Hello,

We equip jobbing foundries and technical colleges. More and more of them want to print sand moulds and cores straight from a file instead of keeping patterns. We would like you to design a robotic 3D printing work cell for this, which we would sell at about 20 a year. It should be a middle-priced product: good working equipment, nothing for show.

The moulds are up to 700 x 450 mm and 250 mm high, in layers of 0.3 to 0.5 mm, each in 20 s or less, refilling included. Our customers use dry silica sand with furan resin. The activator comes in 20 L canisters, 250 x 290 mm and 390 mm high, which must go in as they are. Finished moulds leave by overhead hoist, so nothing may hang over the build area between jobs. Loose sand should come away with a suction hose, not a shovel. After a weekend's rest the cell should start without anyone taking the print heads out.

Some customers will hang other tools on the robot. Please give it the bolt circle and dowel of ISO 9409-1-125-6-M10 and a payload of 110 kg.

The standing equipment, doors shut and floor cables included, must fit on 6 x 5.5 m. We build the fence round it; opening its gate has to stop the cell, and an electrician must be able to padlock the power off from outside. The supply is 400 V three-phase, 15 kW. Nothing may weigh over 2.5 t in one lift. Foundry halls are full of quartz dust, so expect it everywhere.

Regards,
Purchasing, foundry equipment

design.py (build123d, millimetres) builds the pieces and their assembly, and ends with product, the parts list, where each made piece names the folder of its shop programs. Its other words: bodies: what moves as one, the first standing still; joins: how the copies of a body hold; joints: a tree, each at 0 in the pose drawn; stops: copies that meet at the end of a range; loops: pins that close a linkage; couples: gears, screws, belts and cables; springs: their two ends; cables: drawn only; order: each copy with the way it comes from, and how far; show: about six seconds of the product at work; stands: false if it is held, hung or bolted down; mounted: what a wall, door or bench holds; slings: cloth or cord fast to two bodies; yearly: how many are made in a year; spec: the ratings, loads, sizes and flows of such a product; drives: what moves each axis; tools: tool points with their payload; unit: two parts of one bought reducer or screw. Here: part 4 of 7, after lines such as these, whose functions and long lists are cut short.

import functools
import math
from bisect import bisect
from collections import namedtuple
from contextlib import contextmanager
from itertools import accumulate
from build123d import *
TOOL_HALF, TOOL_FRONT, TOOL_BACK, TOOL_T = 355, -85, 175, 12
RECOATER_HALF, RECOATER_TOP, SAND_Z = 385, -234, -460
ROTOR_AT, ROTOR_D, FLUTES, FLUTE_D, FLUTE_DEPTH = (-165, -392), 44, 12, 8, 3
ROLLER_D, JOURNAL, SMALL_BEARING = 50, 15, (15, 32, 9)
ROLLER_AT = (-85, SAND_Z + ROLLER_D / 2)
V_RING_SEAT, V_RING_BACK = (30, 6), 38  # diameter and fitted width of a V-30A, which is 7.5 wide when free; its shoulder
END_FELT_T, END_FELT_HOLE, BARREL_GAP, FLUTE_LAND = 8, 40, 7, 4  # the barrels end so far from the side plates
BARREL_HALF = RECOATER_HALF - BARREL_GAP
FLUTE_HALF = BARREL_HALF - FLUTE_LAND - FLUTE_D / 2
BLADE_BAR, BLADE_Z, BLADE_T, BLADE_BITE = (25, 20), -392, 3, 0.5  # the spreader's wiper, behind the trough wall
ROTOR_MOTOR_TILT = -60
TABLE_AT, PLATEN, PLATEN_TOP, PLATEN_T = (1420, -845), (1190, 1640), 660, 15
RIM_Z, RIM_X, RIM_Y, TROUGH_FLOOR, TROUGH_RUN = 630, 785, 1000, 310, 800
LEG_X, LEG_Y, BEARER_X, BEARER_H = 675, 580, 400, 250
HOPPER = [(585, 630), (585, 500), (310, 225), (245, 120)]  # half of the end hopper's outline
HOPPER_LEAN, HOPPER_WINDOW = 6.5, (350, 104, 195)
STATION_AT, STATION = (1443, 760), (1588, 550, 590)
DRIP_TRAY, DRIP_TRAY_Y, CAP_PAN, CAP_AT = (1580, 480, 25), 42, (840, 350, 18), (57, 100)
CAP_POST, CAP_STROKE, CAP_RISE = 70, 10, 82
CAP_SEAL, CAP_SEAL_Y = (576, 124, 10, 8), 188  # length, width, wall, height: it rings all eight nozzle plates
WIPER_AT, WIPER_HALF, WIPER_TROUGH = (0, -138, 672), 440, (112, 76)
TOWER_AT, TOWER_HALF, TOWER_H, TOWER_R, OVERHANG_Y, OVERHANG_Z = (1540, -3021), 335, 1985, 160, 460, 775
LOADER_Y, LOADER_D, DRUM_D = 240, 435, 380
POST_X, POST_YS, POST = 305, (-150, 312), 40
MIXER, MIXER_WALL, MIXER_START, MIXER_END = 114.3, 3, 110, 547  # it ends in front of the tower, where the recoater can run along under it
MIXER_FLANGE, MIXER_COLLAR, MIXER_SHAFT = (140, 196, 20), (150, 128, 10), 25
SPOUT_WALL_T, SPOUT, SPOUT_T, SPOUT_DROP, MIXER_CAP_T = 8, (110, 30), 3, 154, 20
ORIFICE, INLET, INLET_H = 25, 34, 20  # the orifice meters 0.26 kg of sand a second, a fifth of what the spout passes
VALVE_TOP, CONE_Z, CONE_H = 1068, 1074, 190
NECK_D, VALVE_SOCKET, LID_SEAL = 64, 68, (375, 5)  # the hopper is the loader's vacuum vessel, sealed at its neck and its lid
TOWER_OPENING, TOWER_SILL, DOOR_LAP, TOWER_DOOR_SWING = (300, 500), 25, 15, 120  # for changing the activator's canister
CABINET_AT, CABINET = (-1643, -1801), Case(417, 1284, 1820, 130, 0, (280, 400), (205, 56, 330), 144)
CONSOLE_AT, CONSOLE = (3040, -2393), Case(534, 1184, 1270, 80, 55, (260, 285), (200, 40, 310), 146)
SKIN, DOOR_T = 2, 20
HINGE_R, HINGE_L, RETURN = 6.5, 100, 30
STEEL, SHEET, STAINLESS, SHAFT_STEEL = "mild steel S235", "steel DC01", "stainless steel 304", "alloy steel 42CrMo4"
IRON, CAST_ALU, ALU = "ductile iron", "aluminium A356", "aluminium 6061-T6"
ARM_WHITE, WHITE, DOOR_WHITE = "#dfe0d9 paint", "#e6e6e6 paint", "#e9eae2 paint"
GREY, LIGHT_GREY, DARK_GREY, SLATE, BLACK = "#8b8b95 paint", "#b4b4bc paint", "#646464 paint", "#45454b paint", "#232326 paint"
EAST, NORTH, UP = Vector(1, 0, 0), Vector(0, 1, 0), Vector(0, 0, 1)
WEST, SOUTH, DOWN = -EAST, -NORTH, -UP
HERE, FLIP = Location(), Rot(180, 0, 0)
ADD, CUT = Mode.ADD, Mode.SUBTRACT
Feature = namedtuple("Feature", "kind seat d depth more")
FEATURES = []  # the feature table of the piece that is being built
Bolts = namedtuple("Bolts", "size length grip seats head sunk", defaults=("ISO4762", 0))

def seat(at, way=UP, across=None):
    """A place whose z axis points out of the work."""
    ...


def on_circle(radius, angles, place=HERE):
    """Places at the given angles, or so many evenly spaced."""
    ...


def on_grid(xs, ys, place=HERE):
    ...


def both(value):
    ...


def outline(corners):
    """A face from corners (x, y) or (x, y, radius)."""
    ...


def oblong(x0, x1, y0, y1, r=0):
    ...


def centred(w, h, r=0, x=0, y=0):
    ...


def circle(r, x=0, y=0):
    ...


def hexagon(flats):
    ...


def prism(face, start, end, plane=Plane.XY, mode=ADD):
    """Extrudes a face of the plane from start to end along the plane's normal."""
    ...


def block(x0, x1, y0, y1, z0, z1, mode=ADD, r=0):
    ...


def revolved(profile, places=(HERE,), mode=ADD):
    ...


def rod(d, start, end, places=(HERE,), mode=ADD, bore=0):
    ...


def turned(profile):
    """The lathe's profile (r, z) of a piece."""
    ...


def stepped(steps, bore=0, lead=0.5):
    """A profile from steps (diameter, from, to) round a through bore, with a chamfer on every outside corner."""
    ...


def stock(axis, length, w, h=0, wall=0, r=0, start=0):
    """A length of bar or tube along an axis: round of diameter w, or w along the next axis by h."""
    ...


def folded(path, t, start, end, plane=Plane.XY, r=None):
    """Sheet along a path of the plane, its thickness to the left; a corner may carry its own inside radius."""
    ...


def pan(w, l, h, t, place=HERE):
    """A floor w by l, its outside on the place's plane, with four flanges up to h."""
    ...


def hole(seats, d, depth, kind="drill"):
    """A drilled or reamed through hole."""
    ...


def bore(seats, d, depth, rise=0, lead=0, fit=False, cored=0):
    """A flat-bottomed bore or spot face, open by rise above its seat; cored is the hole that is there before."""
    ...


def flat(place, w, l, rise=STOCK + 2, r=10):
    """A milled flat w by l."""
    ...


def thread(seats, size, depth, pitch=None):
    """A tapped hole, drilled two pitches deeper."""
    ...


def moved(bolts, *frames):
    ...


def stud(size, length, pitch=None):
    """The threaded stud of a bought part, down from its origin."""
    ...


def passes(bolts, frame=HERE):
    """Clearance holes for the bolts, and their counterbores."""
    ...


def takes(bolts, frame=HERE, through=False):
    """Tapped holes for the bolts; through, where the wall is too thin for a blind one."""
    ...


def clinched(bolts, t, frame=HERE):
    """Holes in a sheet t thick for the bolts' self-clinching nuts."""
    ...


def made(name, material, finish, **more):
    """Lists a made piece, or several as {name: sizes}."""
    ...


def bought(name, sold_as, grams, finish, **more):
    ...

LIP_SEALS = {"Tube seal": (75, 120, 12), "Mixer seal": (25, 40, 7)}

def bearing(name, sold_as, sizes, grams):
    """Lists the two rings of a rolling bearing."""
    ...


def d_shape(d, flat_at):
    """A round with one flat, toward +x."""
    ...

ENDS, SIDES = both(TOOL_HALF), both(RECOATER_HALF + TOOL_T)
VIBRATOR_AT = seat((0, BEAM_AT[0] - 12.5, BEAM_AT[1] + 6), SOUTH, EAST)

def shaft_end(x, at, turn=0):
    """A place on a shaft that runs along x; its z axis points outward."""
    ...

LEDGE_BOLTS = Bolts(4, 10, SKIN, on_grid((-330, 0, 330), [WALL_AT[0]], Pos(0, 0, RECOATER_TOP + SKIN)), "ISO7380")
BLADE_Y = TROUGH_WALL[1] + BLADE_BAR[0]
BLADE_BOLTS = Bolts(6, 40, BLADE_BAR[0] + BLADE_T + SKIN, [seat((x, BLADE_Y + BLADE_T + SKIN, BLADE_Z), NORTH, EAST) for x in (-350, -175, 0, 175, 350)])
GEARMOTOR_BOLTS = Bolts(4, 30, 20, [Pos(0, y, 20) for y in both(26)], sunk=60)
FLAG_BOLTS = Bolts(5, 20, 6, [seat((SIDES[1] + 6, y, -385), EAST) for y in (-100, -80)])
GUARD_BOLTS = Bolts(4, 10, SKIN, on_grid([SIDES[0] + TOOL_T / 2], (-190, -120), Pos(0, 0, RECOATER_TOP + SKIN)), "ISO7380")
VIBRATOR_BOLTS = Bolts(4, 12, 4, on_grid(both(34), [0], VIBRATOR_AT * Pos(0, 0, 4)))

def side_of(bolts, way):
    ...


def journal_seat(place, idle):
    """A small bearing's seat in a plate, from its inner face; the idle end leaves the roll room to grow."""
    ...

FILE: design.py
@bought("Roller blade", "polyurethane squeegee strip 3 x 37 x 756, 90 Shore A, with a bevelled edge and punched slots", 100, "#c8a040 rubber", material="rubber PU")
def make_roller_blade():
    """Its edge bears on the spreader's rising side, and drops what sticks there back in front of it. Slots take up its wear."""
    edge = ROLLER_AT[1] + math.sqrt((ROLLER_D / 2 - BLADE_BITE) ** 2 - (ROLLER_AT[0] - BLADE_Y) ** 2)
    top = BLADE_Z + BLADE_BAR[1] / 2
    with BuildPart() as blade:
        prism(outline([(BLADE_Y, top), (BLADE_Y, edge), (BLADE_Y + 1, edge + 0.8), (BLADE_Y + BLADE_T, edge + 4), (BLADE_Y + BLADE_T, top)]), *both(BARREL_HALF), Plane.YZ)
        for place in BLADE_BOLTS.seats:
            prism(centred(6.6, 10.6, 3.3), -SKIN - BLADE_T, 0, place, CUT)
    return blade.part


@made("Blade clamp", STAINLESS, "stainless steel")
def make_blade_clamp():
    with BuildPart() as strip:
        prism(centred(2 * BARREL_HALF, BLADE_BAR[1], 2, 0, BLADE_Z), -BLADE_Y - BLADE_T - SKIN, -BLADE_Y - BLADE_T, Plane.XZ)
        passes(BLADE_BOLTS)
    return strip.part


@made("Trough ledge", STAINLESS, "#f2f2f2 paint")
def make_trough_ledge():
    with BuildPart() as ledge:
        block(*both(RECOATER_HALF - 1), -162, TOOL_FRONT - 3, RECOATER_TOP, RECOATER_TOP + SKIN, r=2)
        passes(LEDGE_BOLTS)
    return ledge.part


ROLLS = {"Metering rotor": (ROTOR_D, RECOATER_HALF, FLUTES, True), "Spreader roller": (ROLLER_D, RECOATER_HALF, 0, True), "Wiper roller": (ROLLER_D, WIPER_HALF, 0, False)}
STUB, STUB_FLAT, STUB_LENGTH = 12, 4.5, 34


@made(ROLLS, {"Metering rotor": STAINLESS, "Spreader roller": "steel C45", "Wiper roller": ALU}, {"Metering rotor": "stainless steel", "Spreader roller": "chrome", "Wiper roller": "aluminium"})
def make_roll(d, half, flutes, sealed):
    """Along z, with the driven end up. The spreader's barrel is hard-chromed against the sand."""
    neck, end, back = half + SMALL_BEARING[2] + 1, half - BARREL_GAP, half - V_RING_SEAT[1]
    collar = half - 1 if sealed else end
    barrel = [(V_RING_SEAT[0], -collar, -back), (V_RING_BACK, -back, -end), (d, -end, end), (V_RING_BACK, end, back), (V_RING_SEAT[0], back, collar)] if sealed else [(d, -end, end)]
    with BuildPart() as roll:
        turned(stepped([(JOURNAL - 0.01, -neck, -half), (19, -half, -collar), *barrel, (19, collar, half), (JOURNAL - 0.01, half, neck), (STUB - 0.03, neck, half + STUB_LENGTH)], lead=0.3))
        flat(seat((STUB_FLAT, 0, half + STUB_LENGTH), EAST, UP), 44, STUB + 12, 3, 6)
        revolved([(0, -2), (2, 0), (0, 0)], [Pos(0, 0, -neck) * FLIP, Pos(0, 0, half + STUB_LENGTH)], CUT)  # centre holes
        if flutes:
            r = FLUTE_D / 2
            revolved([(0, -FLUTE_HALF - r), (r, -FLUTE_HALF - r, r), (r, FLUTE_HALF + r, r), (0, FLUTE_HALF + r)], on_circle(d / 2 + r - FLUTE_DEPTH, flutes), CUT)
    return roll.part


GEARMOTORS = {"Rotor": "worm-geared DC motor 24 V 60 W, 60 rpm, 6 N m, hollow shaft 12", "Roller": "planetary-geared DC motor 24 V 50 W, 200 rpm, 2 N m, hollow shaft 12"}


def gearmotor_inside():
    revolved([(0, 0), (10.05, 0), (10.05, 8), (14.05, 8), (14.05, 30), (0, 30)], mode=CUT)


@bought("Rotor gearmotor", GEARMOTORS["Rotor"], 2100, "#9a9a9e paint")
def make_rotor_gearmotor():
    with BuildPart() as motor:
        revolved([(0, 0), (34, 0), (34, 74, 6), (0, 74)])
        arm = seat((0, 0, 52), Rot(0, 0, ROTOR_MOTOR_TILT).x_axis.direction, UP)
        prism(centred(56, 50, 8), 0, 130, arm)
        prism(centred(84, 84, 8), 130, 250, arm)
        gearmotor_inside()
        passes(moved(GEARMOTOR_BOLTS, Rot(0, 0, 90)))
    return motor.part


@bought("Roller gearmotor", GEARMOTORS["Roller"], 900, "#38383c paint")
def make_roller_gearmotor():
    with BuildPart() as motor:
        prism(centred(44, 66, 8), 0, 48)
        revolved([(0, 48), (21, 48), (21, 112, 3), (0, 112)])
        gearmotor_inside()
        passes(GEARMOTOR_BOLTS)
    return motor.part


@bought({"Rotor gearmotor output": ("Rotor",), "Roller gearmotor output": ("Roller",)}, {f"{k} gearmotor output": v for k, v in GEARMOTORS.items()}, 80, "steel")
def make_gearmotor_output(kind):
    with BuildPart() as output:
        revolved([(0, 2), (10, 2), (10, 8.05), (14, 8.05), (14, 29.95), (0, 29.95)])
        prism(d_shape(STUB, STUB_FLAT + 0.02), 0, STUB_LENGTH - TOOL_T + 1, mode=CUT)
    return output.part


@made("Drive guard", STAINLESS, "#d8d8da paint")
def make_drive_guard():
    with BuildPart() as guard:
        folded([(SIDES[0] + TOOL_T, RECOATER_TOP), (SIDES[0] - 62, RECOATER_TOP), (SIDES[0] - 62, RECOATER_TOP - 24)][::-1], SKIN, 110, 215, Plane.XZ)
        passes(GUARD_BOLTS)
    return guard.part


@made("Home flag", STAINLESS, "#cfcfcf paint")
def make_home_flag():
    """The finger by which the tool is touched off on the table's edges."""
    with BuildPart() as flag:
        folded([(SIDES[1] + 135, -48), (SIDES[1], -48), (SIDES[1], -112)], 6, -410, -360, r=12)
        passes(FLAG_BOLTS)
    return flag.part


@bought("Vibrator", "vibration motor 24 V 10 W", 260, "#303032 paint")
def make_vibrator():
    with BuildPart() as vibrator:
        block(-42, 42, -12, 12, 0, 4, r=4)
        block(-24, 24, -12, 12, 4, 24, r=4)
        passes(VIBRATOR_BOLTS, VIBRATOR_AT)
    return vibrator.part


bearing("Roll bearing", "ball bearing 6002-2RS, 15 x 32 x 9", SMALL_BEARING, 30)


# ==== Table. Its pieces are placed from an origin on the floor under its middle.
TABLE = Pos(*TABLE_AT)
HALF_TURNS = on_circle(0, 2)
TROUGH_X = HOPPER[0][0]
TROUGH_PATH = [(TROUGH_X, RIM_Z), (TROUGH_X, TROUGH_FLOOR), (TROUGH_X + 105, TROUGH_FLOOR), (RIM_X, RIM_Z)]
TROUGH_END = seat((0, TROUGH_RUN, TROUGH_FLOOR + 2 * SKIN), (0, RIM_Z - TROUGH_FLOOR - 2 * SKIN, TROUGH_RUN - RIM_Y), WEST)
HOPPER_FACE = Pos(0, -RIM_Y, RIM_Z) * Rot(90 + HOPPER_LEAN, 0, 0)
HOPPER_BACK = 10 - PLATEN[1] / 2  # the deck overhangs troughs and hoppers
DECK_Z = PLATEN_TOP - 10 - PLATEN_T
JACK_PAD = 16
JACK_Z = TROUGH_FLOOR + BEARER_H + JACK_PAD
JACKS = on_grid(both(BEARER_X), (-640, 0, 640), Pos(0, 0, JACK_Z))
TROUGH_SCREWS = Bolts(6, 12, SKIN, on_grid((TROUGH_X + 30, TROUGH_X + 75), both(LEG_Y), Pos(0, 0, TROUGH_FLOOR + SKIN)), "ISO7380")
HOPPER_SCREWS = Bolts(5, 12, SKIN, [seat((way * (TROUGH_X - SKIN), -880, z), WEST * way) for way in (-1, 1) for z in (545, 600)], "ISO7380")
TROUGH_BACK_SCREWS = side_of(moved(HOPPER_SCREWS, *HALF_TURNS), 1)
DECK_BOLTS = Bolts(8, 20, PLATEN_T - 9, [Pos(0, 0, DECK_Z + PLATEN_T - 9 - JACK_Z)], sunk=9)
# Sand comes to rest within 50 of the hole in an outlet's pipe, and the nearer mouth is 62 from it. A suction hose on one mouth draws its air through the other.
OUTLET, OUTLET_LENGTH, OUTLET_HOLE, OUTLET_SHORT, OUTLET_END = 35, 230, 22, 73, 365
HOPPER_DRAIN = Pos(OUTLET_END - OUTLET_LENGTH + OUTLET_SHORT, -890, HOPPER[3][1])
TROUGH_DRAINS = on_grid([TROUGH_PATH[2][0] - OUTLET_SHORT], (-720, -240, 240, 720), Pos(0, 0, TROUGH_FLOOR))
UNDER_DRAIN = Pos(0, 0, -OUTLET / 2)


@made("Table foot", STEEL, BLACK)
def make_table_foot():
    with BuildPart() as foot:
        prism(centred(76, 215, 4), 0, 8)
        hole(on_grid([0], (-86, 0, 86), Pos(0, 0, 8)), 14, 8)  # for M12 floor anchors, and a drain
    return foot.part


@made("Table leg", STEEL, BLACK)
def make_table_leg():
    with BuildPart() as leg:
        stock("Z", TROUGH_FLOOR - 88, 60, 100, 4, start=8)
    return leg.part


@made("Table cross beam", STEEL, SLATE)
def make_table_cross_beam():
    with BuildPart() as beam:
        stock("X", 2 * LEG_X + 70, 120, 80, 6, start=-LEG_X - 35)
        thread([Pos(way * s.position.X, 0, 40) for s in TROUGH_SCREWS.seats[::2] for way in (-1, 1)], 6, 12)
    return beam.part


@made("Table bearer", STEEL, SLATE)
def make_table_bearer():
    with BuildPart() as bearer:
        stock("Y", 1500, BEARER_H, 100, 6, start=-750)
        hole([Pos(0, jack.position.Y, BEARER_H / 2) for jack in JACKS[:3]], 20, 6)
    return bearer.part


@made("Jack pad", STEEL, SLATE, threads=[])
def make_jack_pad():
    with BuildPart() as pad:
        prism(centred(60, 60, 6), -JACK_PAD, 0)
        thread([HERE], 16, JACK_PAD + 2, 1.5)
    return pad.part

@made("Jack screw", "steel C45", "zinc steel", threads=[])
def make_jack_screw():
    top = DECK_Z - JACK_Z
    with BuildPart() as jack:
        turned(stepped([(16, -25, 14), (13, 14, 18), (40, 18, top)], lead=1))
        FEATURES.append(Feature("stud", Pos(0, 0, 14), 16, 39, (1.5,)))
        hole([seat((20, 0, 27), EAST)], 8, 40)  # for a tommy bar; the deck's screw locks the setting
        takes(DECK_BOLTS)
    return jack.part


@made("Table deck", STEEL, "#c4c4ca paint")
def make_table_deck():
    with BuildPart() as deck:
        prism(centred(*PLATEN, 6), DECK_Z, DECK_Z + PLATEN_T)
        passes(moved(DECK_BOLTS, *JACKS))
    return deck.part


@made("Build plate", ALU, "#eeeeee paint")
def make_build_plate():
    with BuildPart() as plate:
        prism(centred(PLATEN[0] - 56, PLATEN[1] - 56, 4), PLATEN_TOP - 10, PLATEN_TOP)
    return plate.part


def trough_elevation(over=0):
    half = [(TROUGH_RUN, TROUGH_FLOOR - over), (TROUGH_RUN, TROUGH_FLOOR + 2 * SKIN), (RIM_Y, RIM_Z), *[(RIM_Y, RIM_Z + over)] * bool(over)]
    return outline([*half, *((-y, z) for y, z in half[::-1])])


@made("Side trough", SHEET, "#7e7e88 paint")
def make_side_trough():
    with BuildPart() as trough:
        folded([(TROUGH_X + SKIN, TROUGH_FLOOR), *TROUGH_PATH[2:]], SKIN, *both(RIM_Y + 5), Plane.XZ)
        prism(trough_elevation(2), 0, RIM_X + 10, Plane.YZ, Mode.INTERSECT)
        passes(TROUGH_SCREWS)
        hole([place * FLIP for place in TROUGH_DRAINS], OUTLET_HOLE, SKIN)
    return trough.part


@made("Trough back", SHEET, "#7e7e88 paint")
def make_trough_back():
    with BuildPart() as back:
        prism(trough_elevation(), TROUGH_X, TROUGH_X + SKIN, Plane.YZ)
        clinched(TROUGH_BACK_SCREWS, SKIN)
    return back.part


@made("Trough end", SHEET, "#b8b8c2 paint")
def make_trough_end():
    slant = math.hypot(RIM_Y - TROUGH_RUN, RIM_Z - TROUGH_FLOOR - 2 * SKIN)
    with BuildPart() as end:
        prism(outline([(-x, slant * (z == RIM_Z)) for x, z in TROUGH_PATH]), 0, SKIN)
    return end.part


def hopper_outline(stretch=1):
    side = [(x, (z - RIM_Z) * stretch) for x, z in HOPPER]
    return outline([*side, *((-x, z) for x, z in side[::-1])])


@made("Hopper front", SHEET, "#a8a8b0 paint")
def make_hopper_front():
    w, h, z = HOPPER_WINDOW
    with BuildPart() as front:
        prism(hopper_outline(1 / math.cos(math.radians(HOPPER_LEAN))), 0, SKIN)
        prism(centred(w, h, 4, 0, z - RIM_Z), 0, SKIN, mode=CUT)
    return front.part


@made("Hopper back", SHEET, "#55555c paint")
def make_hopper_back():
    with BuildPart() as back:
        prism(hopper_outline(), 0, SKIN)
    return back.part


@made("Hopper floor", SHEET, "#7e7e88 paint")
def make_hopper_floor():
    with BuildPart() as floor:
        folded([*((-x, z) for x, z in HOPPER), *HOPPER[::-1]], SKIN, -HOPPER_BACK, RIM_Y + 5, Plane.XZ)
        prism(centred(2000, 2000), 0, 200, HOPPER_FACE, CUT)
        passes(HOPPER_SCREWS)
        hole([HOPPER_DRAIN * FLIP], OUTLET_HOLE, SKIN)
    return floor.part


@made("Hopper outlet", STEEL, SLATE)
def make_hopper_outlet():
    with BuildPart() as pipe:
        stock("X", OUTLET_LENGTH, OUTLET, OUTLET, 2, start=-OUTLET_SHORT)
        hole([Pos(0, 0, OUTLET / 2)], OUTLET_HOLE, 2)
    return pipe.part


# ==== Service station
STATION_PLACE = Pos(*STATION_AT)
DRIP_Z = STATION[2] + SKIN
CAP_SEAL_AT = Pos(CAP_AT[0], CAP_SEAL_Y, DRIP_Z + CAP_RISE)
CAP_GUIDES = on_grid(both(CAP_PAN[0] / 2 - 40), both(70), CAP_SEAL_AT * Pos(0, 0, -CAP_RISE))
WIPER_PLACE = Pos(*WIPER_AT)
WIPER_FLOOR = DRIP_Z - WIPER_AT[2]
WIPER_BATH = -20  # the rinse stands so far under the roller's axis, and overflows into the drip tray
WIPER_MOTOR_AT = shaft_end(-WIPER_HALF - TOOL_T, (0, 0))
WIPER_SCREWS = Bolts(6, 12, 2 * SKIN, on_grid(both(WIPER_HALF + 32), both(42), Pos(0, 0, WIPER_FLOOR + SKIN)), "ISO7380")
CHEEK_SCREWS = Bolts(5, 12, SKIN, [seat((x, way * WIPER_TROUGH[0] / 2, WIPER_FLOOR + 30), NORTH * way) for x in both(WIPER_HALF + TOOL_T / 2) for way in (-1, 1)], "ISO7380")


def device_bolts(sizes, under=0):
    return Bolts(5, 12, 2 + under, on_grid([0], both(sizes[1] / 2 + 8), Pos(0, 0, 2)), "ISO7380")


DEVICES = {  # width, height, depth; sold as; grams; finish
    "Purge pump": ((240, 190, 135), "purge and suction pump set 24 V 90 W", 4200, "#45454b paint"),
    "Rinse pump": ((130, 80, 95), "rinse pump 24 V 30 W", 1400, "#55555c paint"),
    "Dosing pump": ((110, 130, 150), "activator dosing pump 24 V 25 W", 2200, "#30507c plastic"),
    "Binder pump": ((70, 46, 62), "diaphragm pump with pressure regulator, 24 V 15 W", 450, "#38383c plastic"),
    "Main breaker": ((105, 160, 90), "circuit breaker 3-pole 400 V 40 A", 1600, "#303032 plastic"),
    "Vacuum regulator": ((60, 70, 45), "meniscus pressure regulator 0 to -10 kPa with sensor, air pump and overflow trap, 24 V 6 W, shuts without power", 320, "#48505c plastic"),
    "Binder filter": ((40, 70, 40), "capsule filter 5 micron for 6 mm hose, with holder", 90, "white plastic"),
    "Branch breakers": ((200, 90, 75), "circuit breakers on a rail: 400 V 25 A, two of 400 V 4 A, and 230 V 10 A with residual current trip", 1400, "#d8d8d8 plastic"),
    "Control breakers": ((90, 90, 75), "circuit breakers on a rail: 400 V 4 A, and 230 V 10 A with residual current trip", 600, "#d8d8d8 plastic"),
    "Fuse block": ((72, 90, 100), "electronic fuses 24 V, eight ways of 2 to 16 A", 300, "#9a9a9a plastic"),
    "Relay block": ((160, 90, 70), "eight relays 250 V 12 A on a rail, coils 24 V with suppressors", 600, "#9a9a9a plastic"),
    "Data switch": ((110, 70, 45), "ten-port gigabit Ethernet switch 24 V 6 W", 380, "#48505c paint"),
    "Contactor": ((56, 90, 100), "contactor 3-pole 400 V 40 A, coil 24 V", 600, "#d8d8d8 plastic"),
    "Safety relay": ((45, 100, 115), "two-channel safety relay 24 V", 300, "#e0c020 plastic"),
    "Power supply": ((86, 125, 130), "power supply 400 V to 24 V 40 A", 1900, "aluminium"),
    "PLC": ((300, 100, 80), "PLC 24 V with 32 inputs, 32 outputs and Ethernet", 1100, "#48505c plastic"),
    "Mixer inverter": ((75, 170, 150), "frequency inverter 400 V 0.75 kW", 1300, "#303032 plastic"),
    "Terminal rail": ((600, 60, 50), "terminal blocks 630 V 41 A on a rail", 1200, "#9a9a9a plastic"),
    "Console PC": ((200, 420, 400), "industrial PC 230 V 350 W with print data card", 11000, "#303032 paint"),
    "Servo drive": ((80, 330, 240), "servo drive 400 V, 18 A rated and 55 A peak, with brake output, safe torque off and a built-in braking resistor of 200 W, 25 kW peak", 6500, "#48505c paint"),
    "Motion computer": ((420, 150, 200), "robot motion computer 24 V 90 W", 6000, "aluminium"),
}


@bought({name: v[0] for name, v in DEVICES.items()}, {name: v[1] for name, v in DEVICES.items()}, {name: v[2] for name, v in DEVICES.items()}, {name: v[3] for name, v in DEVICES.items()})
def make_device(w, h, d):
    with BuildPart() as device:
        prism(centred(min(w, 40), h + 30, 3), 0, 2)
        prism(centred(w, h, 4), 0, 0.75 * d)
        prism(centred(w, 0.62 * h, 4), 0.75 * d, d)
        for y in (-0.18 * h, 0, 0.18 * h):
            block(-0.4 * w, 0.4 * w, y - 0.03 * h, y + 0.03 * h, d - 3, d, CUT)
        passes(device_bolts((w, h)))
    return device.part


def held(name, place, under=0):
    return moved(device_bolts(DEVICES[name][0], under), place)


STATION_PUMPS = {"Purge pump": Pos(-645, 60, DRIP_Z), "Rinse pump": Pos(-690, -125, DRIP_Z)}
CAP_POST_STUDS = Bolts(6, 10, SKIN, CAP_GUIDES)
STATION_SCREWS = [CAP_POST_STUDS, moved(WIPER_SCREWS, WIPER_PLACE), *(held(name, place, SKIN) for name, place in STATION_PUMPS.items())]
TRAY_BUSHING, STATION_BUSHING = Pos(-480, 40, DRIP_Z), seat((-600, STATION[1] / 2, 75), NORTH)
CANISTERS = on_grid((-340, -50), [80], Pos(0, 0, 3))  # waste and rinse
TRAY_DRAIN, PAN_DRAIN = Pos(-340, 170, STATION[2]) * FLIP, Pos(CAP_AT[0] + 30, CAP_AT[1], DRIP_Z + CAP_RISE - SKIN) * FLIP
CAP_SUCTION = CAP_SEAL_AT * Pos(0, 0, -SKIN) * FLIP


@made("Station shell", STEEL, "#787882 paint")
def make_station_shell():
    length, depth, high = STATION
    with BuildPart() as shell:
        folded([(depth / 2, high), (-depth / 2, high), (-depth / 2, 0)], 3, *both(length / 2 - SKIN), Plane.YZ)
        for bolts in STATION_SCREWS:
            clinched(bolts, 3)
        hole([TRAY_BUSHING * Pos(0, 0, -SKIN)], 50, 3)
        hole([TRAY_DRAIN * FLIP], 26, 3)
    return shell.part


@made("Station back", STEEL, "#787882 paint")
def make_station_back():
    length, depth, high = STATION
    with BuildPart() as back:
        block(*both(length / 2 - SKIN), depth / 2 - 3, depth / 2, 0, high - 3)
        hole([STATION_BUSHING], 90, 3)
        prism(oblong(-520, 130, 20, 460, 30), -depth, 0, Plane.XZ, CUT)  # for changing the canisters
    return back.part


@made("Station floor", STEEL, "#787882 paint")
def make_station_floor():
    with BuildPart() as floor:
        prism(centred(STATION[0] - 2 * SKIN, STATION[1] - 6), 0, 3)
        hole(on_grid((-500, 110), both(200), Pos(0, 0, 3)), 14, 3)  # for M12 floor anchors
    return floor.part


@made("Station end", SHEET, "#45454a paint")
def make_station_end():
    with BuildPart() as end:
        prism(outline([(-STATION[1] / 2, 0), (STATION[1] / 2, 0), (STATION[1] / 2, STATION[2]), (-STATION[1] / 2, STATION[2], 6)]), 0, SKIN, Plane.YZ)
    return end.part


@made("Drip tray", STAINLESS, "#b8b8c0 paint")
def make_drip_tray():
    with BuildPart() as tray:
        pan(*DRIP_TRAY, SKIN, Pos(0, DRIP_TRAY_Y, STATION[2]))  # its corners are welded shut
        for bolts in STATION_SCREWS:
            passes(bolts)
        hole([TRAY_BUSHING], 40, SKIN)
        hole([TRAY_DRAIN], 4, SKIN)
    return tray.part


@made("Cap pan", STAINLESS, "#bcbcc4 paint")
def make_cap_pan():
    """The tool parks turned round, its recoater behind the rim: the head plate closes the seal against the springs, and the purge pump draws on the nozzles."""
    with BuildPart() as cap:
        pan(*CAP_PAN, SKIN, Pos(*CAP_AT, DRIP_Z + CAP_RISE - SKIN))  # its corners are welded shut
        hole([g * Pos(0, 0, CAP_RISE) for g in CAP_GUIDES], 9, SKIN)
        hole([PAN_DRAIN, CAP_SUCTION], 4, SKIN)
    return cap.part


@bought("Cap seal", "self-adhesive frame gasket 576 x 124, 10 x 8, closed-cell EPDM sponge", 20, "#a8a8b0 rubber", material="foam EPDM")
def make_cap_seal():
    length, width, wall, high = CAP_SEAL
    with BuildPart() as seal:
        prism(centred(length, width, wall + 4), 0, high)
        prism(centred(length - 2 * wall, width - 2 * wall, 4), 0, high, mode=CUT)
    return seal.part


@made("Tray collar", STAINLESS, "stainless steel")
def make_tray_collar():
    """Welded all round, it keeps what drips away from the cables' bushing."""
    with BuildPart() as collar:
        stock("Z", DRIP_TRAY[2] - SKIN, 54, wall=2)
    return collar.part


@bought("Cap post", "hexagon spacer M6 x 70, male and female, 10 across flats", 46, "steel")
def make_cap_post():
    with BuildPart() as post:
        prism(hexagon(10), 0, CAP_POST)
        thread([Pos(0, 0, CAP_POST)], 6, 14)
        stud(6, 10)
    return post.part


@bought("Cap guide", "shoulder screw ISO 7379 8 x 12, M6", 12, "steel")
def make_cap_guide():
    head = CAP_RISE - CAP_POST
    with BuildPart() as guide:
        revolved(stepped([(8, 0, head), (13, head, head + 5.5)]))
        prism(hexagon(4), head + 2, head + 6, mode=CUT)
        stud(6, 11)
    return guide.part


CAP_SPRING = dict(wire=2, outer=17, active_coils=16, free_length=CAP_RISE + 18, fitted_length=CAP_RISE - SKIN, ends="closed")


@made("Cap spring", STAINLESS, "stainless steel")
def make_cap_spring():
    with BuildPart() as spring:
        rod(CAP_SPRING["outer"], 0, CAP_SPRING["fitted_length"], bore=CAP_SPRING["outer"] - 2 * CAP_SPRING["wire"])
    return spring.part


@bought("Wiper sleeve", "PVA sponge sleeve 48.5 x 60 x 860", 90, "#4a4a50 rubber", material="foam")
def make_wiper_sleeve():
    with BuildPart() as sleeve:
        rod(ROLLER_D + 10, *both(WIPER_HALF - 10), bore=ROLLER_D - 1.5)
    return sleeve.part


@made("Wiper trough", STAINLESS, "#6c6c76 paint")
def make_wiper_trough():
    half, high = WIPER_TROUGH[0] / 2, WIPER_FLOOR + WIPER_TROUGH[1]
    with BuildPart() as trough:
        folded([(-half, high), (-half, WIPER_FLOOR), (half, WIPER_FLOOR), (half, high)], SKIN, *both(WIPER_HALF + 48), Plane.YZ)
        passes(WIPER_SCREWS)
        passes(CHEEK_SCREWS)
        hole([seat((WIPER_HALF - 40, half, WIPER_BATH + 4), NORTH)], 8, SKIN)
    return trough.part


@made("Wiper dam", STAINLESS, "#6c6c76 paint")
def make_wiper_dam():
    """One is welded across each end of the bath, before the bearing."""
    half, high = WIPER_TROUGH[0] / 2 - SKIN, WIPER_FLOOR + WIPER_TROUGH[1]
    with BuildPart() as dam:
        prism(outline([(-half, high), (-half, WIPER_FLOOR + SKIN, SKIN), (half, WIPER_FLOOR + SKIN, SKIN), (half, high), (12, high), (12, -13, 6), (-12, -13, 6), (-12, high)]), *both(SKIN / 2), Plane.YZ)
    return dam.part


@made({"Wiper drive cheek": (-1,), "Wiper idle cheek": (1,)}, ALU, "#8a8a92 paint")
def make_wiper_cheek(way):
    with BuildPart() as cheek:
        prism(oblong(*both(WIPER_TROUGH[0] / 2 - SKIN), WIPER_FLOOR + SKIN, 28, 5), *sorted((way * WIPER_HALF, way * (WIPER_HALF + TOOL_T))), Plane.YZ)
        journal_seat(shaft_end(way * WIPER_HALF, (0, 0)) * FLIP, way > 0)
        takes(side_of(CHEEK_SCREWS, way))
        if way < 0:
            takes(moved(GEARMOTOR_BOLTS, WIPER_MOTOR_AT), through=True)
    return cheek.part


# ==== Sand tower
TOWER = Pos(*TOWER_AT)
SHELF_TOP, SHELF_T, ROOF_Z = OVERHANG_Z + 26, 8, TOWER_H - SKIN
MIXER_Z = SHELF_TOP + MIXER_FLANGE[0] / 2
MIXER_AT = seat((0, MIXER_START - MIXER_FLANGE[2], MIXER_Z), SOUTH, UP)
MIXER_BORE, MIXER_FRONT = MIXER - 2 * MIXER_WALL, seat((0, MIXER_END, MIXER_Z), NORTH, WEST)
MIXER_CAP_AT = MIXER_FRONT * Pos(0, 0, SPOUT_WALL_T + SPOUT[1])
MIXER_OUTLET = MIXER_END + SPOUT_WALL_T + SPOUT[1] / 2
LOADER_AT = Pos(0, LOADER_Y, TOWER_H + 3)
INLET_AT = Pos(0, LOADER_Y, MIXER_Z + MIXER_BORE / 2)
VALVE_AT = INLET_AT * Pos(0, 0, INLET_H + 10)
DOSING_PUMP_AT = Pos(-190, 0, SHELF_TOP)
ACTIVATOR_PORT = Pos(0, LOADER_Y + 100, MIXER_Z + MIXER / 2)
TOWER_BUSHING, SHELF_BUSHING, LOADER_LEAD = seat((-200, TOWER_HALF - 1, 60), NORTH), Pos(-190, 200, SHELF_TOP), Pos(0, LOADER_Y) * Rot(0, 0, 210) * Pos(204, 0)
LOADER_BOLTS = Bolts(6, 20, 8 + 3 + SKIN, on_circle(DRUM_D / 2 + 15, 4, LOADER_AT * Pos(0, 0, 8) * Rot(0, 0, -15)))
VALVE_BOLTS = Bolts(6, 20, 10, on_grid(both(40), both(55), VALVE_AT * Pos(0, 0, 10)))
MIXER_BOLTS = Bolts(8, 25, 10, on_grid((-35, 35), both(80), MIXER_AT * Pos(0, 0, 10)))
SPOUT_BOLTS = Bolts(6, 20, SPOUT_WALL_T, on_grid(both(66), both(45), MIXER_FRONT * Pos(0, 0, SPOUT_WALL_T)))  # with the spout off, the shaft pulls out for cleaning
TOWER_SCREWS = Bolts(5, 12, SKIN, [seat((x, TOWER_HALF - 1, z), NORTH) for x in both(POST_X) for z in (80, 700)], "ISO7380")
BROW_SCREWS = Bolts(5, 12, SKIN, [seat((x, OVERHANG_Y, TOWER_H - 20), NORTH) for x in (-280, 280)], "ISO7380")
TOWER_DOOR = tuple(side + 2 * DOOR_LAP for side in TOWER_OPENING)
TOWER_DOOR_AT = Pos(30, TOWER_HALF - 1, TOWER_SILL + TOWER_OPENING[1] / 2) * Rot(0, 0, 90)  # x points out of it
TOWER_HINGES = [Pos(HINGE_R, TOWER_DOOR[0] / 2 + HINGE_R, z) for z in both(160)]
ACTIVATOR_AT = Pos(TOWER_DOOR_AT.position.X, 80, 6)
LANCE_AT = ACTIVATOR_AT * Pos(0, 80, 390)
PADDLES = [MIXER_AT * Pos(0, 0, -50 - 36 * k) * Rot(0, 0, 90 * k) * Rot(20, 0, 0) for k in range(12)]


@made("Tower side", SHEET, "#cdcdcd paint")
def make_tower_side():
    with BuildPart() as side:
        prism(outline([(-TOWER_HALF, 0), (TOWER_HALF, 0), (TOWER_HALF, OVERHANG_Z), (OVERHANG_Y, OVERHANG_Z), (OVERHANG_Y, TOWER_H), (-TOWER_HALF, TOWER_H, TOWER_R)]), 0, SKIN, Plane.YZ)
    return side.part


@made("Tower back", SHEET, "#dadada paint")
def make_tower_back():
    with BuildPart() as back:
        folded([(OVERHANG_Y - SKIN, TOWER_H - 34), (OVERHANG_Y - SKIN, TOWER_H), (-TOWER_HALF, TOWER_H, TOWER_R - SKIN), (-TOWER_HALF, 0)], SKIN, *both(TOWER_HALF - SKIN), Plane.YZ)
        rod(DRUM_D + 4, ROOF_Z, TOWER_H, [Pos(0, LOADER_Y)], CUT)
        passes(LOADER_BOLTS)
        hole([LOADER_LEAD * Pos(0, 0, TOWER_H)], 12, SKIN)
        clinched(BROW_SCREWS, SKIN)
    return back.part


@made("Tower front", SHEET, "#dadada paint")
def make_tower_front():
    with BuildPart() as front:
        folded([(TOWER_HALF - 1, 0), (TOWER_HALF - 1, OVERHANG_Z), (OVERHANG_Y, OVERHANG_Z), (OVERHANG_Y, TOWER_H)], SKIN, *both(TOWER_HALF - SKIN - 1), Plane.YZ)
        prism(centred(MIXER_COLLAR[0] + 4, MIXER_COLLAR[1] + 4, 4, 0, MIXER_Z), -OVERHANG_Y - 5, 5 - OVERHANG_Y, Plane.XZ, CUT)
        prism(centred(*TOWER_OPENING, 20), -SKIN, 0, TOWER_DOOR_AT * seat((0, 0, 0), EAST, NORTH), CUT)
        hole([TOWER_BUSHING], 40, SKIN)
        passes(TOWER_SCREWS)
        passes(BROW_SCREWS)
    return front.part


@made("Tower door", SHEET, "#dadada paint")
def make_tower_door():
    """Its torque hinges hold it shut or open."""
    with BuildPart() as door:
        pan(*TOWER_DOOR, DOOR_T, SKIN, seat((3 + DOOR_T, 0, 0), WEST, NORTH))
    return door.part


@made("Tower floor", STEEL, GREY)
def make_tower_floor():
    with BuildPart() as floor:
        prism(centred(2 * TOWER_HALF - 6, 2 * TOWER_HALF - 6, 4), 0, 6)
        hole(on_grid(both(230), both(250), Pos(0, 0, 6)), 14, 6)  # for M12 floor anchors
        hole(on_grid(both(POST_X), POST_YS, Pos(0, 0, 6)), 8, 6)  # vents
    return floor.part


@made({"Tower front post": (True,), "Tower rear post": (False,)}, STEEL, GREY)
def make_tower_post(tapped):
    with BuildPart() as post:
        stock("Z", ROOF_Z - 12, POST, POST, 5 if tapped else 3, start=6)
        if tapped:
            takes(side_of(TOWER_SCREWS, 1), Pos(POST_X, POST_YS[1]))
    return post.part


@made("Tower shelf", STEEL, GREY)
def make_tower_shelf():
    with BuildPart() as shelf:
        block(*both(POST_X - POST / 2), POST_YS[0] - POST / 2, POST_YS[1] + 16, SHELF_TOP - SHELF_T, SHELF_TOP, r=3)
        takes(held("Dosing pump", DOSING_PUMP_AT))
        hole([SHELF_BUSHING], 50, SHELF_T)
    return shelf.part


@made("Tower top", STEEL, GREY)
def make_tower_top():
    with BuildPart() as top:
        block(*both(TOWER_HALF - 5), POST_YS[0] - 24, OVERHANG_Y - 8, ROOF_Z - 6, ROOF_Z, r=4)
        rod(DRUM_D + 4, ROOF_Z - 6, ROOF_Z, [Pos(0, LOADER_Y)], CUT)
        hole([LOADER_LEAD * Pos(0, 0, ROOF_Z)], 12, 6)
        takes(LOADER_BOLTS)
    return top.part


@made("Hopper ring", STAINLESS, BLACK)
def make_hopper_ring():
    with BuildPart() as ring:
        rod(LOADER_D, -3, 0, bore=DRUM_D - 16)
        passes(LOADER_BOLTS, LOADER_AT)
        hole([Pos(0, -LOADER_Y) * LOADER_LEAD], 12, 3)
    return ring.part


@made("Hopper drum", STAINLESS, "stainless steel")
def make_hopper_drum():
    with BuildPart() as drum:
        rod(DRUM_D, CONE_Z + CONE_H, TOWER_H, bore=DRUM_D - 2 * SKIN)
    return drum.part


CONE = [(30, SKIN), (44, SKIN), (DRUM_D / 2 - SKIN, CONE_H - 20), (DRUM_D / 2 - SKIN, CONE_H)]


@made("Hopper cone", STAINLESS, "stainless steel")
def make_hopper_cone():
    outside = [(30, 0), (44.9, 0), (DRUM_D / 2, CONE_H - 20.75), (DRUM_D / 2, CONE_H)]
    with BuildPart() as cone:
        revolved([*outside, *CONE[::-1]])
    return cone.part


@made("Hopper neck", STAINLESS, "stainless steel")
def make_hopper_neck():
    """It dips into the sleeve in the sand valve, so that the hopper's height needn't be exact."""
    with BuildPart() as neck:
        stock("Z", 26, NECK_D, wall=2, start=-26)
    return neck.part


@bought("Neck sleeve", "push-in pipe seal for a 64 pipe in a 68 socket, 20 deep, NR", 14, "black rubber", material="rubber NR")
def make_neck_sleeve():
    """Its wall of 2.5 is squeezed to 2."""
    inner, outer = NECK_D / 2 - 0.3, VALVE_SOCKET / 2 + 0.2
    with BuildPart() as sleeve:
        revolved([(inner, -20), (outer - 0.5, -20), (outer, -18), (outer, 0), (outer + 4, 0), (outer + 4, 3), (outer, 3), (inner, -3)])
    return sleeve.part


@bought("Lid seal", "O-ring 375 x 5 NBR", 28, "black rubber", material="rubber NBR")
def make_lid_seal():
    with BuildPart() as seal:
        add(Pos(0, 0, 0.4 * LID_SEAL[1]) * Solid.make_torus(sum(LID_SEAL) / 2, LID_SEAL[1] / 2))
    return seal.part


@bought("Sand valve", "motorised pinch valve DN 50, 24 V 20 W, shuts without power", 2600, "aluminium")
def make_sand_valve():
    top = VALVE_TOP - VALVE_AT.position.Z
    with BuildPart() as valve:
        prism(centred(100, 130, 10), 0, 10)
        revolved([(0, 10), (40, 10), (52, 40, 20), (52, top - 40, 20), (44, top - 8), (44, top), (0, top)])
        rod(50, 0, top, mode=CUT)
        rod(VALVE_SOCKET, top - 26, top, mode=CUT)
        passes(VALVE_BOLTS, VALVE_AT)
    return valve.part


@bought("Sand loader", "vacuum sand loader 230 V 1.1 kW with lid 435, filter and its own level switch", 14000, "#3e3f47 paint")
def make_sand_loader():
    elbow = Solid.sweep(Face(Wire.make_circle(27, Plane((-70, -50, 20)))), Wire([Edge.make_line((-70, -50, 20), (-70, -50, 190)), Edge.make_tangent_arc((-70, -50, 190), UP, (-6, 14, 280)), Edge.make_line((-6, 14, 280), (36, 56, 280))]))
    with BuildPart() as loader:
        revolved([(0, 0), (LOADER_D / 2, 0), (LOADER_D / 2, 8), (192, 8), (186, 26, 10), (120, 44, 60), (0, 48)])
        revolved([(0, 30), (82, 30), (82, 132, 12), (0, 140)], [Pos(22, 26)])
        add(elbow)
        rod(36, 0, 52, [seat((30, 50, 280), (1, 1, 0))])
        prism(centred(70, 90, 8), 30, 165, Pos(30, -40) * Rot(0, 0, 45))
        for x, y, high, d in ((122, 104, 120, 64), (-108, -98, 105, 56)):
            revolved([(0, 10), (d / 2, 10), (d / 2, high, 6), (0, high)], [Pos(x, y)])
        rod(44, -20, 105, [seat((110, 80, 128), (0.45, 1, 0))])
        rod(22, 105, 150, [seat((110, 80, 128), (0.45, 1, 0))])
        rod(20, 0, 80, [seat((-108, -98, 100), (-1, -0.6, 0.1))])
        prism(outline([(LOADER_D / 2 - 28, 8), (LOADER_D / 2, 8), (LOADER_D / 2, 0), (LOADER_D / 2 + 14, 0, 2), (LOADER_D / 2 + 14, 26, 8), (LOADER_D / 2 - 28, 32, 4)]), -12, 12, Rot(0, 0, 2) * Plane.XZ.location)  # the clip on its rim
        rod(150, -220, 0, [Pos(22, 26)], bore=90)  # the filter
        rod(LID_SEAL[0] + 13.6, 0, 0.8 * LID_SEAL[1], mode=CUT, bore=LID_SEAL[0] + 0.4)  # the O-ring is stretched on the groove's inner wall
        passes(LOADER_BOLTS, LOADER_AT)
    return loader.part


@made("Mixer barrel", STAINLESS, "stainless steel")
def make_mixer_barrel():
    with BuildPart() as barrel:
        stock("Y", MIXER_END - MIXER_START, MIXER, wall=MIXER_WALL, start=MIXER_START)
        hole([Pos(0, LOADER_Y, MIXER / 2)], INLET, 8)
        hole([Pos(0, 0, -MIXER_Z) * ACTIVATOR_PORT], 4, MIXER_WALL + 1)
    return barrel.part


@made("Mixer inlet", STAINLESS, "stainless steel")
def make_mixer_inlet():
    with BuildPart() as pipe:
        stock("Z", INLET_H, INLET, wall=3)
    return pipe.part


@made("Orifice plate", STAINLESS, "stainless steel")
def make_orifice_plate():
    with BuildPart() as plate:
        prism(centred(100, 130, 10), -10, 0)
        hole([HERE], ORIFICE, 10)
        takes(VALVE_BOLTS, VALVE_AT)
    return plate.part


@made("Mixer saddle", STEEL, GREY)
def make_mixer_saddle():
    with BuildPart() as saddle:
        prism(oblong(-55, 55, SHELF_TOP, MIXER_Z - 30), -5, 5, Plane.XZ)
        prism(circle(MIXER / 2, 0, MIXER_Z), -5, 5, Plane.XZ, CUT)
    return saddle.part


@made({"Mixer end flange": (True,), "Mixer collar": (False,)}, STAINLESS, "stainless steel")
def make_mixer_collar(tapped):
    """The collar fills the opening that the end flange needs in the tower's front."""
    with BuildPart() as collar:
        prism(centred(*MIXER_COLLAR[:2], 6), -MIXER_COLLAR[2], 0)
        rod(MIXER + 0.3, -MIXER_COLLAR[2], 0, mode=CUT)
        if tapped:
            takes(SPOUT_BOLTS, MIXER_FRONT)
    return collar.part


@made("Spout wall", STAINLESS, "stainless steel")
def make_spout_wall():
    w, h, _ = MIXER_COLLAR
    side = [(SPOUT[0] / 2 + 6, -SPOUT_DROP, 3), (SPOUT[0] / 2 + 6, -h / 2 - 14, 6), (w / 2, -h / 2, 6), (w / 2, h / 2, 6)]
    with BuildPart() as wall:
        prism(outline([*side, *((-x, y, r) for x, y, r in side[::-1])]), 0, SPOUT_WALL_T)
        rod(MIXER_BORE + 1, 0, SPOUT_WALL_T, mode=CUT)
        passes(SPOUT_BOLTS, MIXER_FRONT)
    return wall.part


@made("Sand spout", STAINLESS, "stainless steel")
def make_sand_spout():
    half = SPOUT[0] / 2
    with BuildPart() as spout:
        folded([(-half, -SPOUT_DROP), (-half, half + 1), (half, half + 1), (half, -SPOUT_DROP)], SPOUT_T, -SPOUT[1], 0)
    return spout.part


@made("Mixer cap", STAINLESS, "stainless steel")
def make_mixer_cap():
    """It shuts the spout, and holds the shaft's outer bearing behind a seal."""
    half, (_, outside, width) = SPOUT[0] / 2 + 4, LIP_SEALS["Mixer seal"]
    with BuildPart() as cap:
        prism(oblong(-half, half, -SPOUT_DROP, half + 1, 6), 0, MIXER_CAP_T)
        bore([FLIP], outside, width, lead=0.5, fit=True)
        bore([Pos(0, 0, width) * FLIP], SMALL_BEARING[1], SMALL_BEARING[2] + 1, fit=True)
        hole([FLIP], 24, MIXER_CAP_T)
    return cap.part


@made("Mixer flange", STAINLESS, "stainless steel")
def make_mixer_flange():
    t, (_, outside, width) = MIXER_FLANGE[2], LIP_SEALS["Mixer seal"]
    with BuildPart() as flange:
        prism(centred(*MIXER_FLANGE[:2], 5), -t, 0)
        bore([HERE], outside, t - 2, lead=0.5, fit=True)
        hole([HERE], MIXER_SHAFT + 2, t)
        takes(MIXER_BOLTS, MIXER_AT, through=True)
    return flange.part


MIXER_DRIVE = "geared three-phase motor 400 V 0.55 kW, 280 rpm, 18 N m, hollow shaft 20"


@bought("Mixer gearmotor", MIXER_DRIVE, 9000, "#30507c paint")
def make_mixer_gearmotor():
    with BuildPart() as motor:
        prism(centred(MIXER - 4, 190, 10), 0, 10)
        prism(centred(110, 110, 14), 10, 76)
        revolved([(0, 50), (32, 50), (32, 70), (60, 76), (60, 260, 14), (0, 260)], [seat((0, 0, 72), EAST)])
        revolved([(0, 0), (16.05, 0), (16.05, 20), (26.05, 20), (26.05, 56), (16.05, 56), (16.05, 90), (0, 90)], mode=CUT)
        passes(MIXER_BOLTS, MIXER_AT)
    return motor.part


@bought("Mixer gearmotor output", MIXER_DRIVE, 600, "steel")
def make_mixer_output():
    with BuildPart() as output:
        revolved([(0, 0), (16, 0), (16, 20.05), (26, 20.05), (26, 55.95), (16, 55.95), (16, 78), (0, 78)])
        prism(d_shape(20, 8.02), 0, 70, mode=CUT)
    return output.part


@made("Mixer shaft", STAINLESS, "stainless steel")
def make_mixer_shaft():
    sealed = (MIXER_AT.inverse() * MIXER_CAP_AT).position.Z - LIP_SEALS["Mixer seal"][2]
    with BuildPart() as shaft:
        turned(stepped([(JOURNAL - 0.02, sealed - 10, sealed - 1), (19, sealed - 1, sealed), (MIXER_SHAFT, sealed, -2), (19.96, -2, 69.5)]))
        flat(seat((8, 0, 70), EAST, UP), 142, 36, 3, 6)
    return shaft.part


@made("Mixer paddle", STAINLESS, "stainless steel")
def make_mixer_paddle():
    with BuildPart() as paddle:
        prism(outline([(MIXER_SHAFT / 2, -6), (48, -18, 3), (53, 0, 20), (48, 18, 3), (MIXER_SHAFT / 2, 6)]), -2.5, 2.5)
    return paddle.part


@bought("Canister", "HDPE canister 20 L", 1100, "white plastic", material="HDPE")
def make_canister():
    with BuildPart() as can:
        block(-125, 125, -145, 145, 0, 360, r=30)
        fillet(can.edges().group_by(Axis.Z)[-1], 24)
        rod(60, 360, 390, [Pos(0, 80)])
        block(-122, 122, -142, 142, 3, 330, CUT, r=28)
        rod(50, 330, 390, [Pos(0, 80)], CUT)
    return can.part


@bought("Suction lance", "suction lance for a 20 L canister with vented cap, foot valve and float switch 24 V, PVC", 260, "#6e6e78 plastic", material="PVC")
def make_suction_lance():
    """Its float reports the last 3 L."""
    with BuildPart() as lance:
        revolved([(0, -380), (14, -380), (14, -355), (8, -355), (8, -345), (17, -345), (17, -320), (8, -320), (8, 0), (30.3, 0), (30.3, -18), (34, -18), (34, 8, 3), (14, 8), (14, 30, 2), (0, 30)])
        rod(4, -380, 30, [Pos(-4, 0)], CUT)
    return lance.part


# ==== Electrical cabinet and console: two sides and a roof on a plinth, with the doors toward +x. The console has doors behind as well.
CASES = {"Cabinet": CABINET, "Console": CONSOLE}
CASE_PLACES = {"Cabinet": Pos(*CABINET_AT), "Console": Pos(*CONSOLE_AT)}
CAM_DEPTH, CAM_T, POST_FOOT_T, POST_HANGER = DOOR_T + 28, 4, 4, 60
POST_SCREW = Bolts(6, 12, POST_FOOT_T + 1.6, [Pos(-30, 0, POST_FOOT_T + 1.6)], "ISO7380")
CAM_SCREW = Bolts(6, 12, CAM_T + 1.6, [Pos(0, 0, -CAM_DEPTH - CAM_T - 1.6) * FLIP], "ISO7380")


def cased(kind):
    return {f"{name} {kind}": (case,) for name, case in CASES.items()}


def by_case(kind, cabinet, console):
    return {f"Cabinet {kind}": cabinet, f"Console {kind}": console}


def case_frame(c):
    """Where the sides begin and end along x, their half distance, and where the doors begin and end along z."""
    front = c.depth / 2 - DOOR_T - 3
    return -front if c.header else 2 * SKIN - c.depth / 2, front, c.width / 2 - 6, c.plinth + 3, c.height - c.header - 3 * bool(c.header)


def side_places(c):
    back, front, half, *_ = case_frame(c)
    return [Pos((back + front) / 2, 0) * turn * Pos(0, -half) for turn in HALF_TURNS]


def vent_at(c):
    return seat((0, 0, c.vent[1]), SOUTH, EAST)


def vent_bolts(c):
    return Bolts(4, 12, 6, on_grid(*[both(c.vent[0] / 2 - 14)] * 2, vent_at(c) * Pos(0, 0, 6)))


def hinge_places(c, way):
    _, front, half, low, high = case_frame(c)
    return [Pos(front + HINGE_R, way * (half - 11), z) * (HERE if way > 0 else FLIP) for z in (low + 180, high - 185)]


def handle_at(c):
    return seat((c.depth / 2, 58, (case_frame(c)[3] + case_frame(c)[4]) / 2 - 20), EAST, NORTH)


def post_feet(c):
    """Where the middle post stands, and where it hangs; x points out of the doors."""
    x = case_frame(c)[1] - 14
    return Pos(x, 0, c.plinth), Pos(x, 0, c.height - SKIN - POST_HANGER) * FLIP


def post_studs(c):
    return [turn * post_feet(c)[0] * Pos(-30, 0, -3) for turn in HALF_TURNS[: 1 + bool(c.header)]]


def handle_bolts(c):
    return Bolts(4, 10, SKIN, [handle_at(c) * Pos(0, y, -SKIN) * FLIP for y in both(48)], "ISO7380")

@made(cased("plinth"), STEEL, by_case("plinth", "#3c3c3c paint", "#525252 paint"))
def make_plinth(c):
    w, h, y = c.slots
    with BuildPart() as plinth:
        pan(c.depth, c.width, c.plinth, 3, Pos(0, 0, c.plinth) * FLIP)
        z = (c.plinth - 14) / 2 + 2
        for at in both(y):
            prism(centred(w, h, 3, at, z), *both(c.depth), Plane.YZ, CUT)
        prism(centred(w, h, 3, 0, z), *both(c.width), Plane.XZ, CUT)
        hole([Pos(-60, 380, c.plinth)], 90, 3)  # for cables
        hole(on_grid(both(c.depth / 2 - 70), both(c.width / 2 - 110), Pos(0, 0, c.plinth)), 14, 3)  # for M12 floor anchors: with open doors it needs them
        hole([s * FLIP for s in post_studs(c)], 6, 3, "ream")
        if c is CONSOLE:
            clinched(held("Console PC", PC_AT), 3)
    return plinth.part


MAIN_SWITCH_AT, MAIN_SWITCH_BODY, MAIN_SWITCH_PLATE = seat((0, 0, 1500), SOUTH, EAST), (70, 84, 75), (116, 6)  # in the cabinet's far side
MAIN_SWITCH_BOLTS = Bolts(4, 12, MAIN_SWITCH_PLATE[1], on_grid(*[both(MAIN_SWITCH_PLATE[0] / 2 - 9)] * 2, MAIN_SWITCH_AT * Pos(0, 0, MAIN_SWITCH_PLATE[1])))


@made({**cased("side"), "Cabinet switch side": (CABINET, True)}, SHEET, DARK_GREY)
def make_case_side(c, switched=False):
    back, front, *_ = case_frame(c)
    half = (front - back) / 2
    with BuildPart() as side:
        folded([(-half, RETURN), (-half, 0), (half, 0), (half, RETURN)], SKIN, c.plinth, c.height - 2 * SKIN)
        prism(centred(c.vent[0] - 50, c.vent[0] - 50, 3), -SKIN, 0, vent_at(c), CUT)
        clinched(vent_bolts(c), SKIN)
        if switched:
            prism(centred(*(v + 2 for v in MAIN_SWITCH_BODY[:2]), 3), -SKIN, 0, MAIN_SWITCH_AT, CUT)
            clinched(MAIN_SWITCH_BOLTS, SKIN)
    return side.part


MAIN_SWITCH = "main switch-disconnector 3-pole 400 V 63 A for wall mounting, IP 65, with shrouded terminals and a red handle that takes padlocks when off"


@bought("Main switch", MAIN_SWITCH, 480, "#e0c020 plastic")
def make_main_switch():
    (w, h, depth), (side, t) = MAIN_SWITCH_BODY, MAIN_SWITCH_PLATE
    with BuildPart() as switch:
        prism(centred(side, side, 6), 0, t)
        prism(centred(w, h, 4), -depth, 0)
        revolved([(0, t), (7.05, t), (7.05, -10), (10.05, -10), (10.05, -20), (0, -20)], mode=CUT)
        rod(82, t, t + 16, bore=70)
        rod(8.5, 30, 45, [seat((0, 0, t + 8), NORTH)], CUT)  # the padlock passes collar and handle
        passes(MAIN_SWITCH_BOLTS, MAIN_SWITCH_AT)
    return switch.part


@bought("Main switch handle", MAIN_SWITCH, 60, "#d02838 plastic")
def make_main_switch_handle():
    t = MAIN_SWITCH_PLATE[1]
    with BuildPart() as handle:
        revolved([(0, -19.95), (10, -19.95), (10, -10.05), (7, -10.05), (7, t + 0.5), (34, t + 0.5), (34, t + 16, 2), (0, t + 16)])
        block(-8, 8, -33, 33, t + 16, t + 36, r=6)
        rod(8.5, 22, 35, [seat((0, 0, t + 8), EAST)], CUT)
        block(18, 28, -5, 5, t + 3, t + 16, CUT, r=2)
    return handle.part


def roof_size(c):
    back, front, half, *_ = case_frame(c)
    return (c.depth, 0) if c.header else (front - back + 2 * SKIN, (front + back) / 2)


ROOF_HOLES = [Pos(*at, CONSOLE.height) for at in ((-170, 330), (-232, -170))]  # for cables
LIFTING_HOLES = on_grid([roof_size(CABINET)[1] + x for x in both(150)], both(CABINET.width / 2 - 42), Pos(0, 0, CABINET.height))  # plugged once the eyes are out


@made(cased("roof"), SHEET, by_case("roof", "#6e6e6e paint", "#8c8c8c paint"))
def make_case_roof(c):
    depth, middle = roof_size(c)
    with BuildPart() as roof:
        pan(depth, 2 * (case_frame(c)[2] + SKIN), c.header or 30, SKIN, Pos(middle, 0, c.height) * FLIP)
        if c is CABINET:
            hole(LIFTING_HOLES, 14, SKIN)
        else:
            hole(ROOF_HOLES, 40, SKIN)
    return roof.part


DOORS = {f"{name} {hand} door": (case, way) for name, case in CASES.items() for hand, way in (("left", -1), ("right", 1))}


@made(DOORS, SHEET, DOOR_WHITE)
def make_door(c, way):
    _, _, half, low, high = case_frame(c)
    edge = half - 11 - HINGE_R
    with BuildPart() as door:
        pan(edge - 3, high - low, DOOR_T, SKIN, seat((c.depth / 2, way * (edge + 3) / 2, (low + high) / 2), WEST, NORTH))
        if way > 0:
            passes(handle_bolts(c))
            hole([handle_at(c)], 22, SKIN)
    return door.part


@bought("Roof plug", "sealing plug for a 14 hole in 2 mm sheet, TPE, IP 65", 2, "#484848 rubber", material="TPE")
def make_roof_plug():
    with BuildPart() as stopper:
        revolved([(0, -SKIN - 4), (6, -SKIN - 4), (7.6, -SKIN), (7, -SKIN), (7, 0), (10, 0), (9, 2), (0, 2.5)])
    return stopper.part


STRIPS = {"Door strip": (handle_at(CONSOLE).position.Z + 70, handle_at(CONSOLE).position.Z + 370), "Cabinet door strip": (CABINET.plinth + 1, CABINET.height - 31)}


@made(STRIPS, SHEET, DOOR_WHITE)
def make_door_strip(low, high):
    """On the left door; the right one shuts over it."""
    with BuildPart() as strip:
        folded([(0, 24), (0, -3), (18, -3)], SKIN, low, high)
    return strip.part


@bought("Door gasket", "self-adhesive door gasket frame 8 x 22 with a sill lip, hollow EPDM", 450, "black rubber", material="rubber EPDM")
def make_door_gasket():
    """It bears on the side's return, the roof's flange and the door strip, and its lip on the plinth."""
    _, front, half, low, high = case_frame(CABINET)
    w, crest = (half - 11 - HINGE_R - 3) / 2 - 4, front - 2.5  # the shut door squeezes it by 2.5
    with BuildPart() as gasket:
        prism(oblong(-w, w, low + 4, high - 4, 3), crest, CABINET.depth / 2 - SKIN, Plane.YZ)
        prism(oblong(8 - w, w - 8, low + 12, high - 12), crest, CABINET.depth / 2, Plane.YZ, CUT)
        block(crest, crest + SKIN, -w, w, CABINET.height - 30.5, high, CUT)  # the roof's flange laps over the sides
        block(crest, front + 2.5, -w, w, CABINET.plinth - 0.5, low + 10)
        block(front + 2.5, front + 15, -w, w, CABINET.plinth - 0.5, low)  # the lip's 3.5 are squeezed to 3 under the door
    return gasket.part


@made(cased("post"), STEEL, DARK_GREY)
def make_case_post(c):
    with BuildPart() as post:
        stock("Z", c.height - SKIN - POST_HANGER - c.plinth - 2 * POST_FOOT_T, 20, 60, 2, start=POST_FOOT_T)
    return post.part


@made("Post hanger", STEEL, DARK_GREY)
def make_post_hanger():
    with BuildPart() as hanger:
        stock("X", 54, POST_HANGER, POST_HANGER, 6, start=-44)
        takes(POST_SCREW, Pos(0, 0, -POST_HANGER / 2))
    return hanger.part


@made("Post foot", STEEL, DARK_GREY)
def make_post_foot():
    with BuildPart() as foot:
        prism(oblong(-44, 10, -30, 30, 4), 0, POST_FOOT_T)
        prism(oblong(-50, -24, -3.3, 3.3, 3.2), 0, POST_FOOT_T, mode=CUT)  # open, to set the lock's grip and to take the post out
    return foot.part


HINGE = "weld-on torque hinge 13 x 100, 3 N m"


@bought("Hinge frame half", HINGE, 60, "blackened steel", material=STEEL)
def make_hinge_frame_half():
    with BuildPart() as hinge:
        rod(6, *both(HINGE_L / 2))
        for start, end in ((-HINGE_L / 2, -22.1), (22.1, HINGE_L / 2)):
            rod(2 * HINGE_R - 1, start, end)
            block(-HINGE_R, 0, -3.5, 3.5, start, end)
    return hinge.part


@bought("Hinge door half", HINGE, 35, "blackened steel", material=STEEL)
def make_hinge_door_half():
    with BuildPart() as hinge:
        rod(2 * HINGE_R - 1, -22, 22)
        block(-3, 12, -HINGE_R, -3.5, -22, 22)
        rod(6.06, -22, 22, mode=CUT)
    return hinge.part


LOCK = "cabinet handle 28 x 130 with a quarter-turn lock, detent and double-bit key"


@bought("Door handle", LOCK, 110, "black plastic")
def make_door_handle():
    with BuildPart() as handle:
        prism(centred(28, 130, 6), 0, 14)
        prism(centred(16, 76, 4), 6, 14, mode=CUT)
        rod(20, -30, 0)
        revolved([(0, 6), (7.05, 6), (7.05, -10), (8.55, -10), (8.55, -16), (7.05, -16), (7.05, -30), (0, -30)], mode=CUT)
        takes(handle_bolts(CABINET), handle_at(CABINET))
    return handle.part


@bought("Lock spindle", LOCK, 50, "steel")
def make_lock_spindle():
    with BuildPart() as spindle:
        revolved([(0, 5), (7, 5), (7, -10.05), (8.5, -10.05), (8.5, -15.95), (7, -15.95), (7, -CAM_DEPTH), (0, -CAM_DEPTH)])
        block(-1.5, 1.5, -6, 6, 5, 12)
        prism(centred(8, 8, 1), 0.5 - CAM_DEPTH - CAM_T, -CAM_DEPTH)
        takes(CAM_SCREW._replace(grip=CAM_SCREW.grip - CAM_T + 0.5))
    return spindle.part


@bought("Door cam", "flat cam 45 for an 8 mm square, with a lead-in", 28, "zinc steel")
def make_door_cam():
    with BuildPart() as cam:
        prism(oblong(-45, 10, -10, 10, 9), -CAM_DEPTH - CAM_T, -CAM_DEPTH)
        prism(centred(8.1, 8.1), -CAM_DEPTH - CAM_T, 0, mode=CUT)
        for way in (-1, 1):
            prism(outline([(way * 10, -CAM_DEPTH), (way * 4, -CAM_DEPTH), (way * 10, -CAM_DEPTH - 2.5)]), -45, -20, Plane.YZ, CUT)
    return cam.part


@bought("Earth stud", "weld-on earthing stud M6 with collar, nut and toothed washer", 7, "brass", material=STEEL)
def make_earth_stud():
    with BuildPart() as post:
        revolved([(0, 0), (8, 0), (8, 2), (3, 2), (3, 14), (0, 14)])
        prism(hexagon(10), 4, 9)
    return post.part
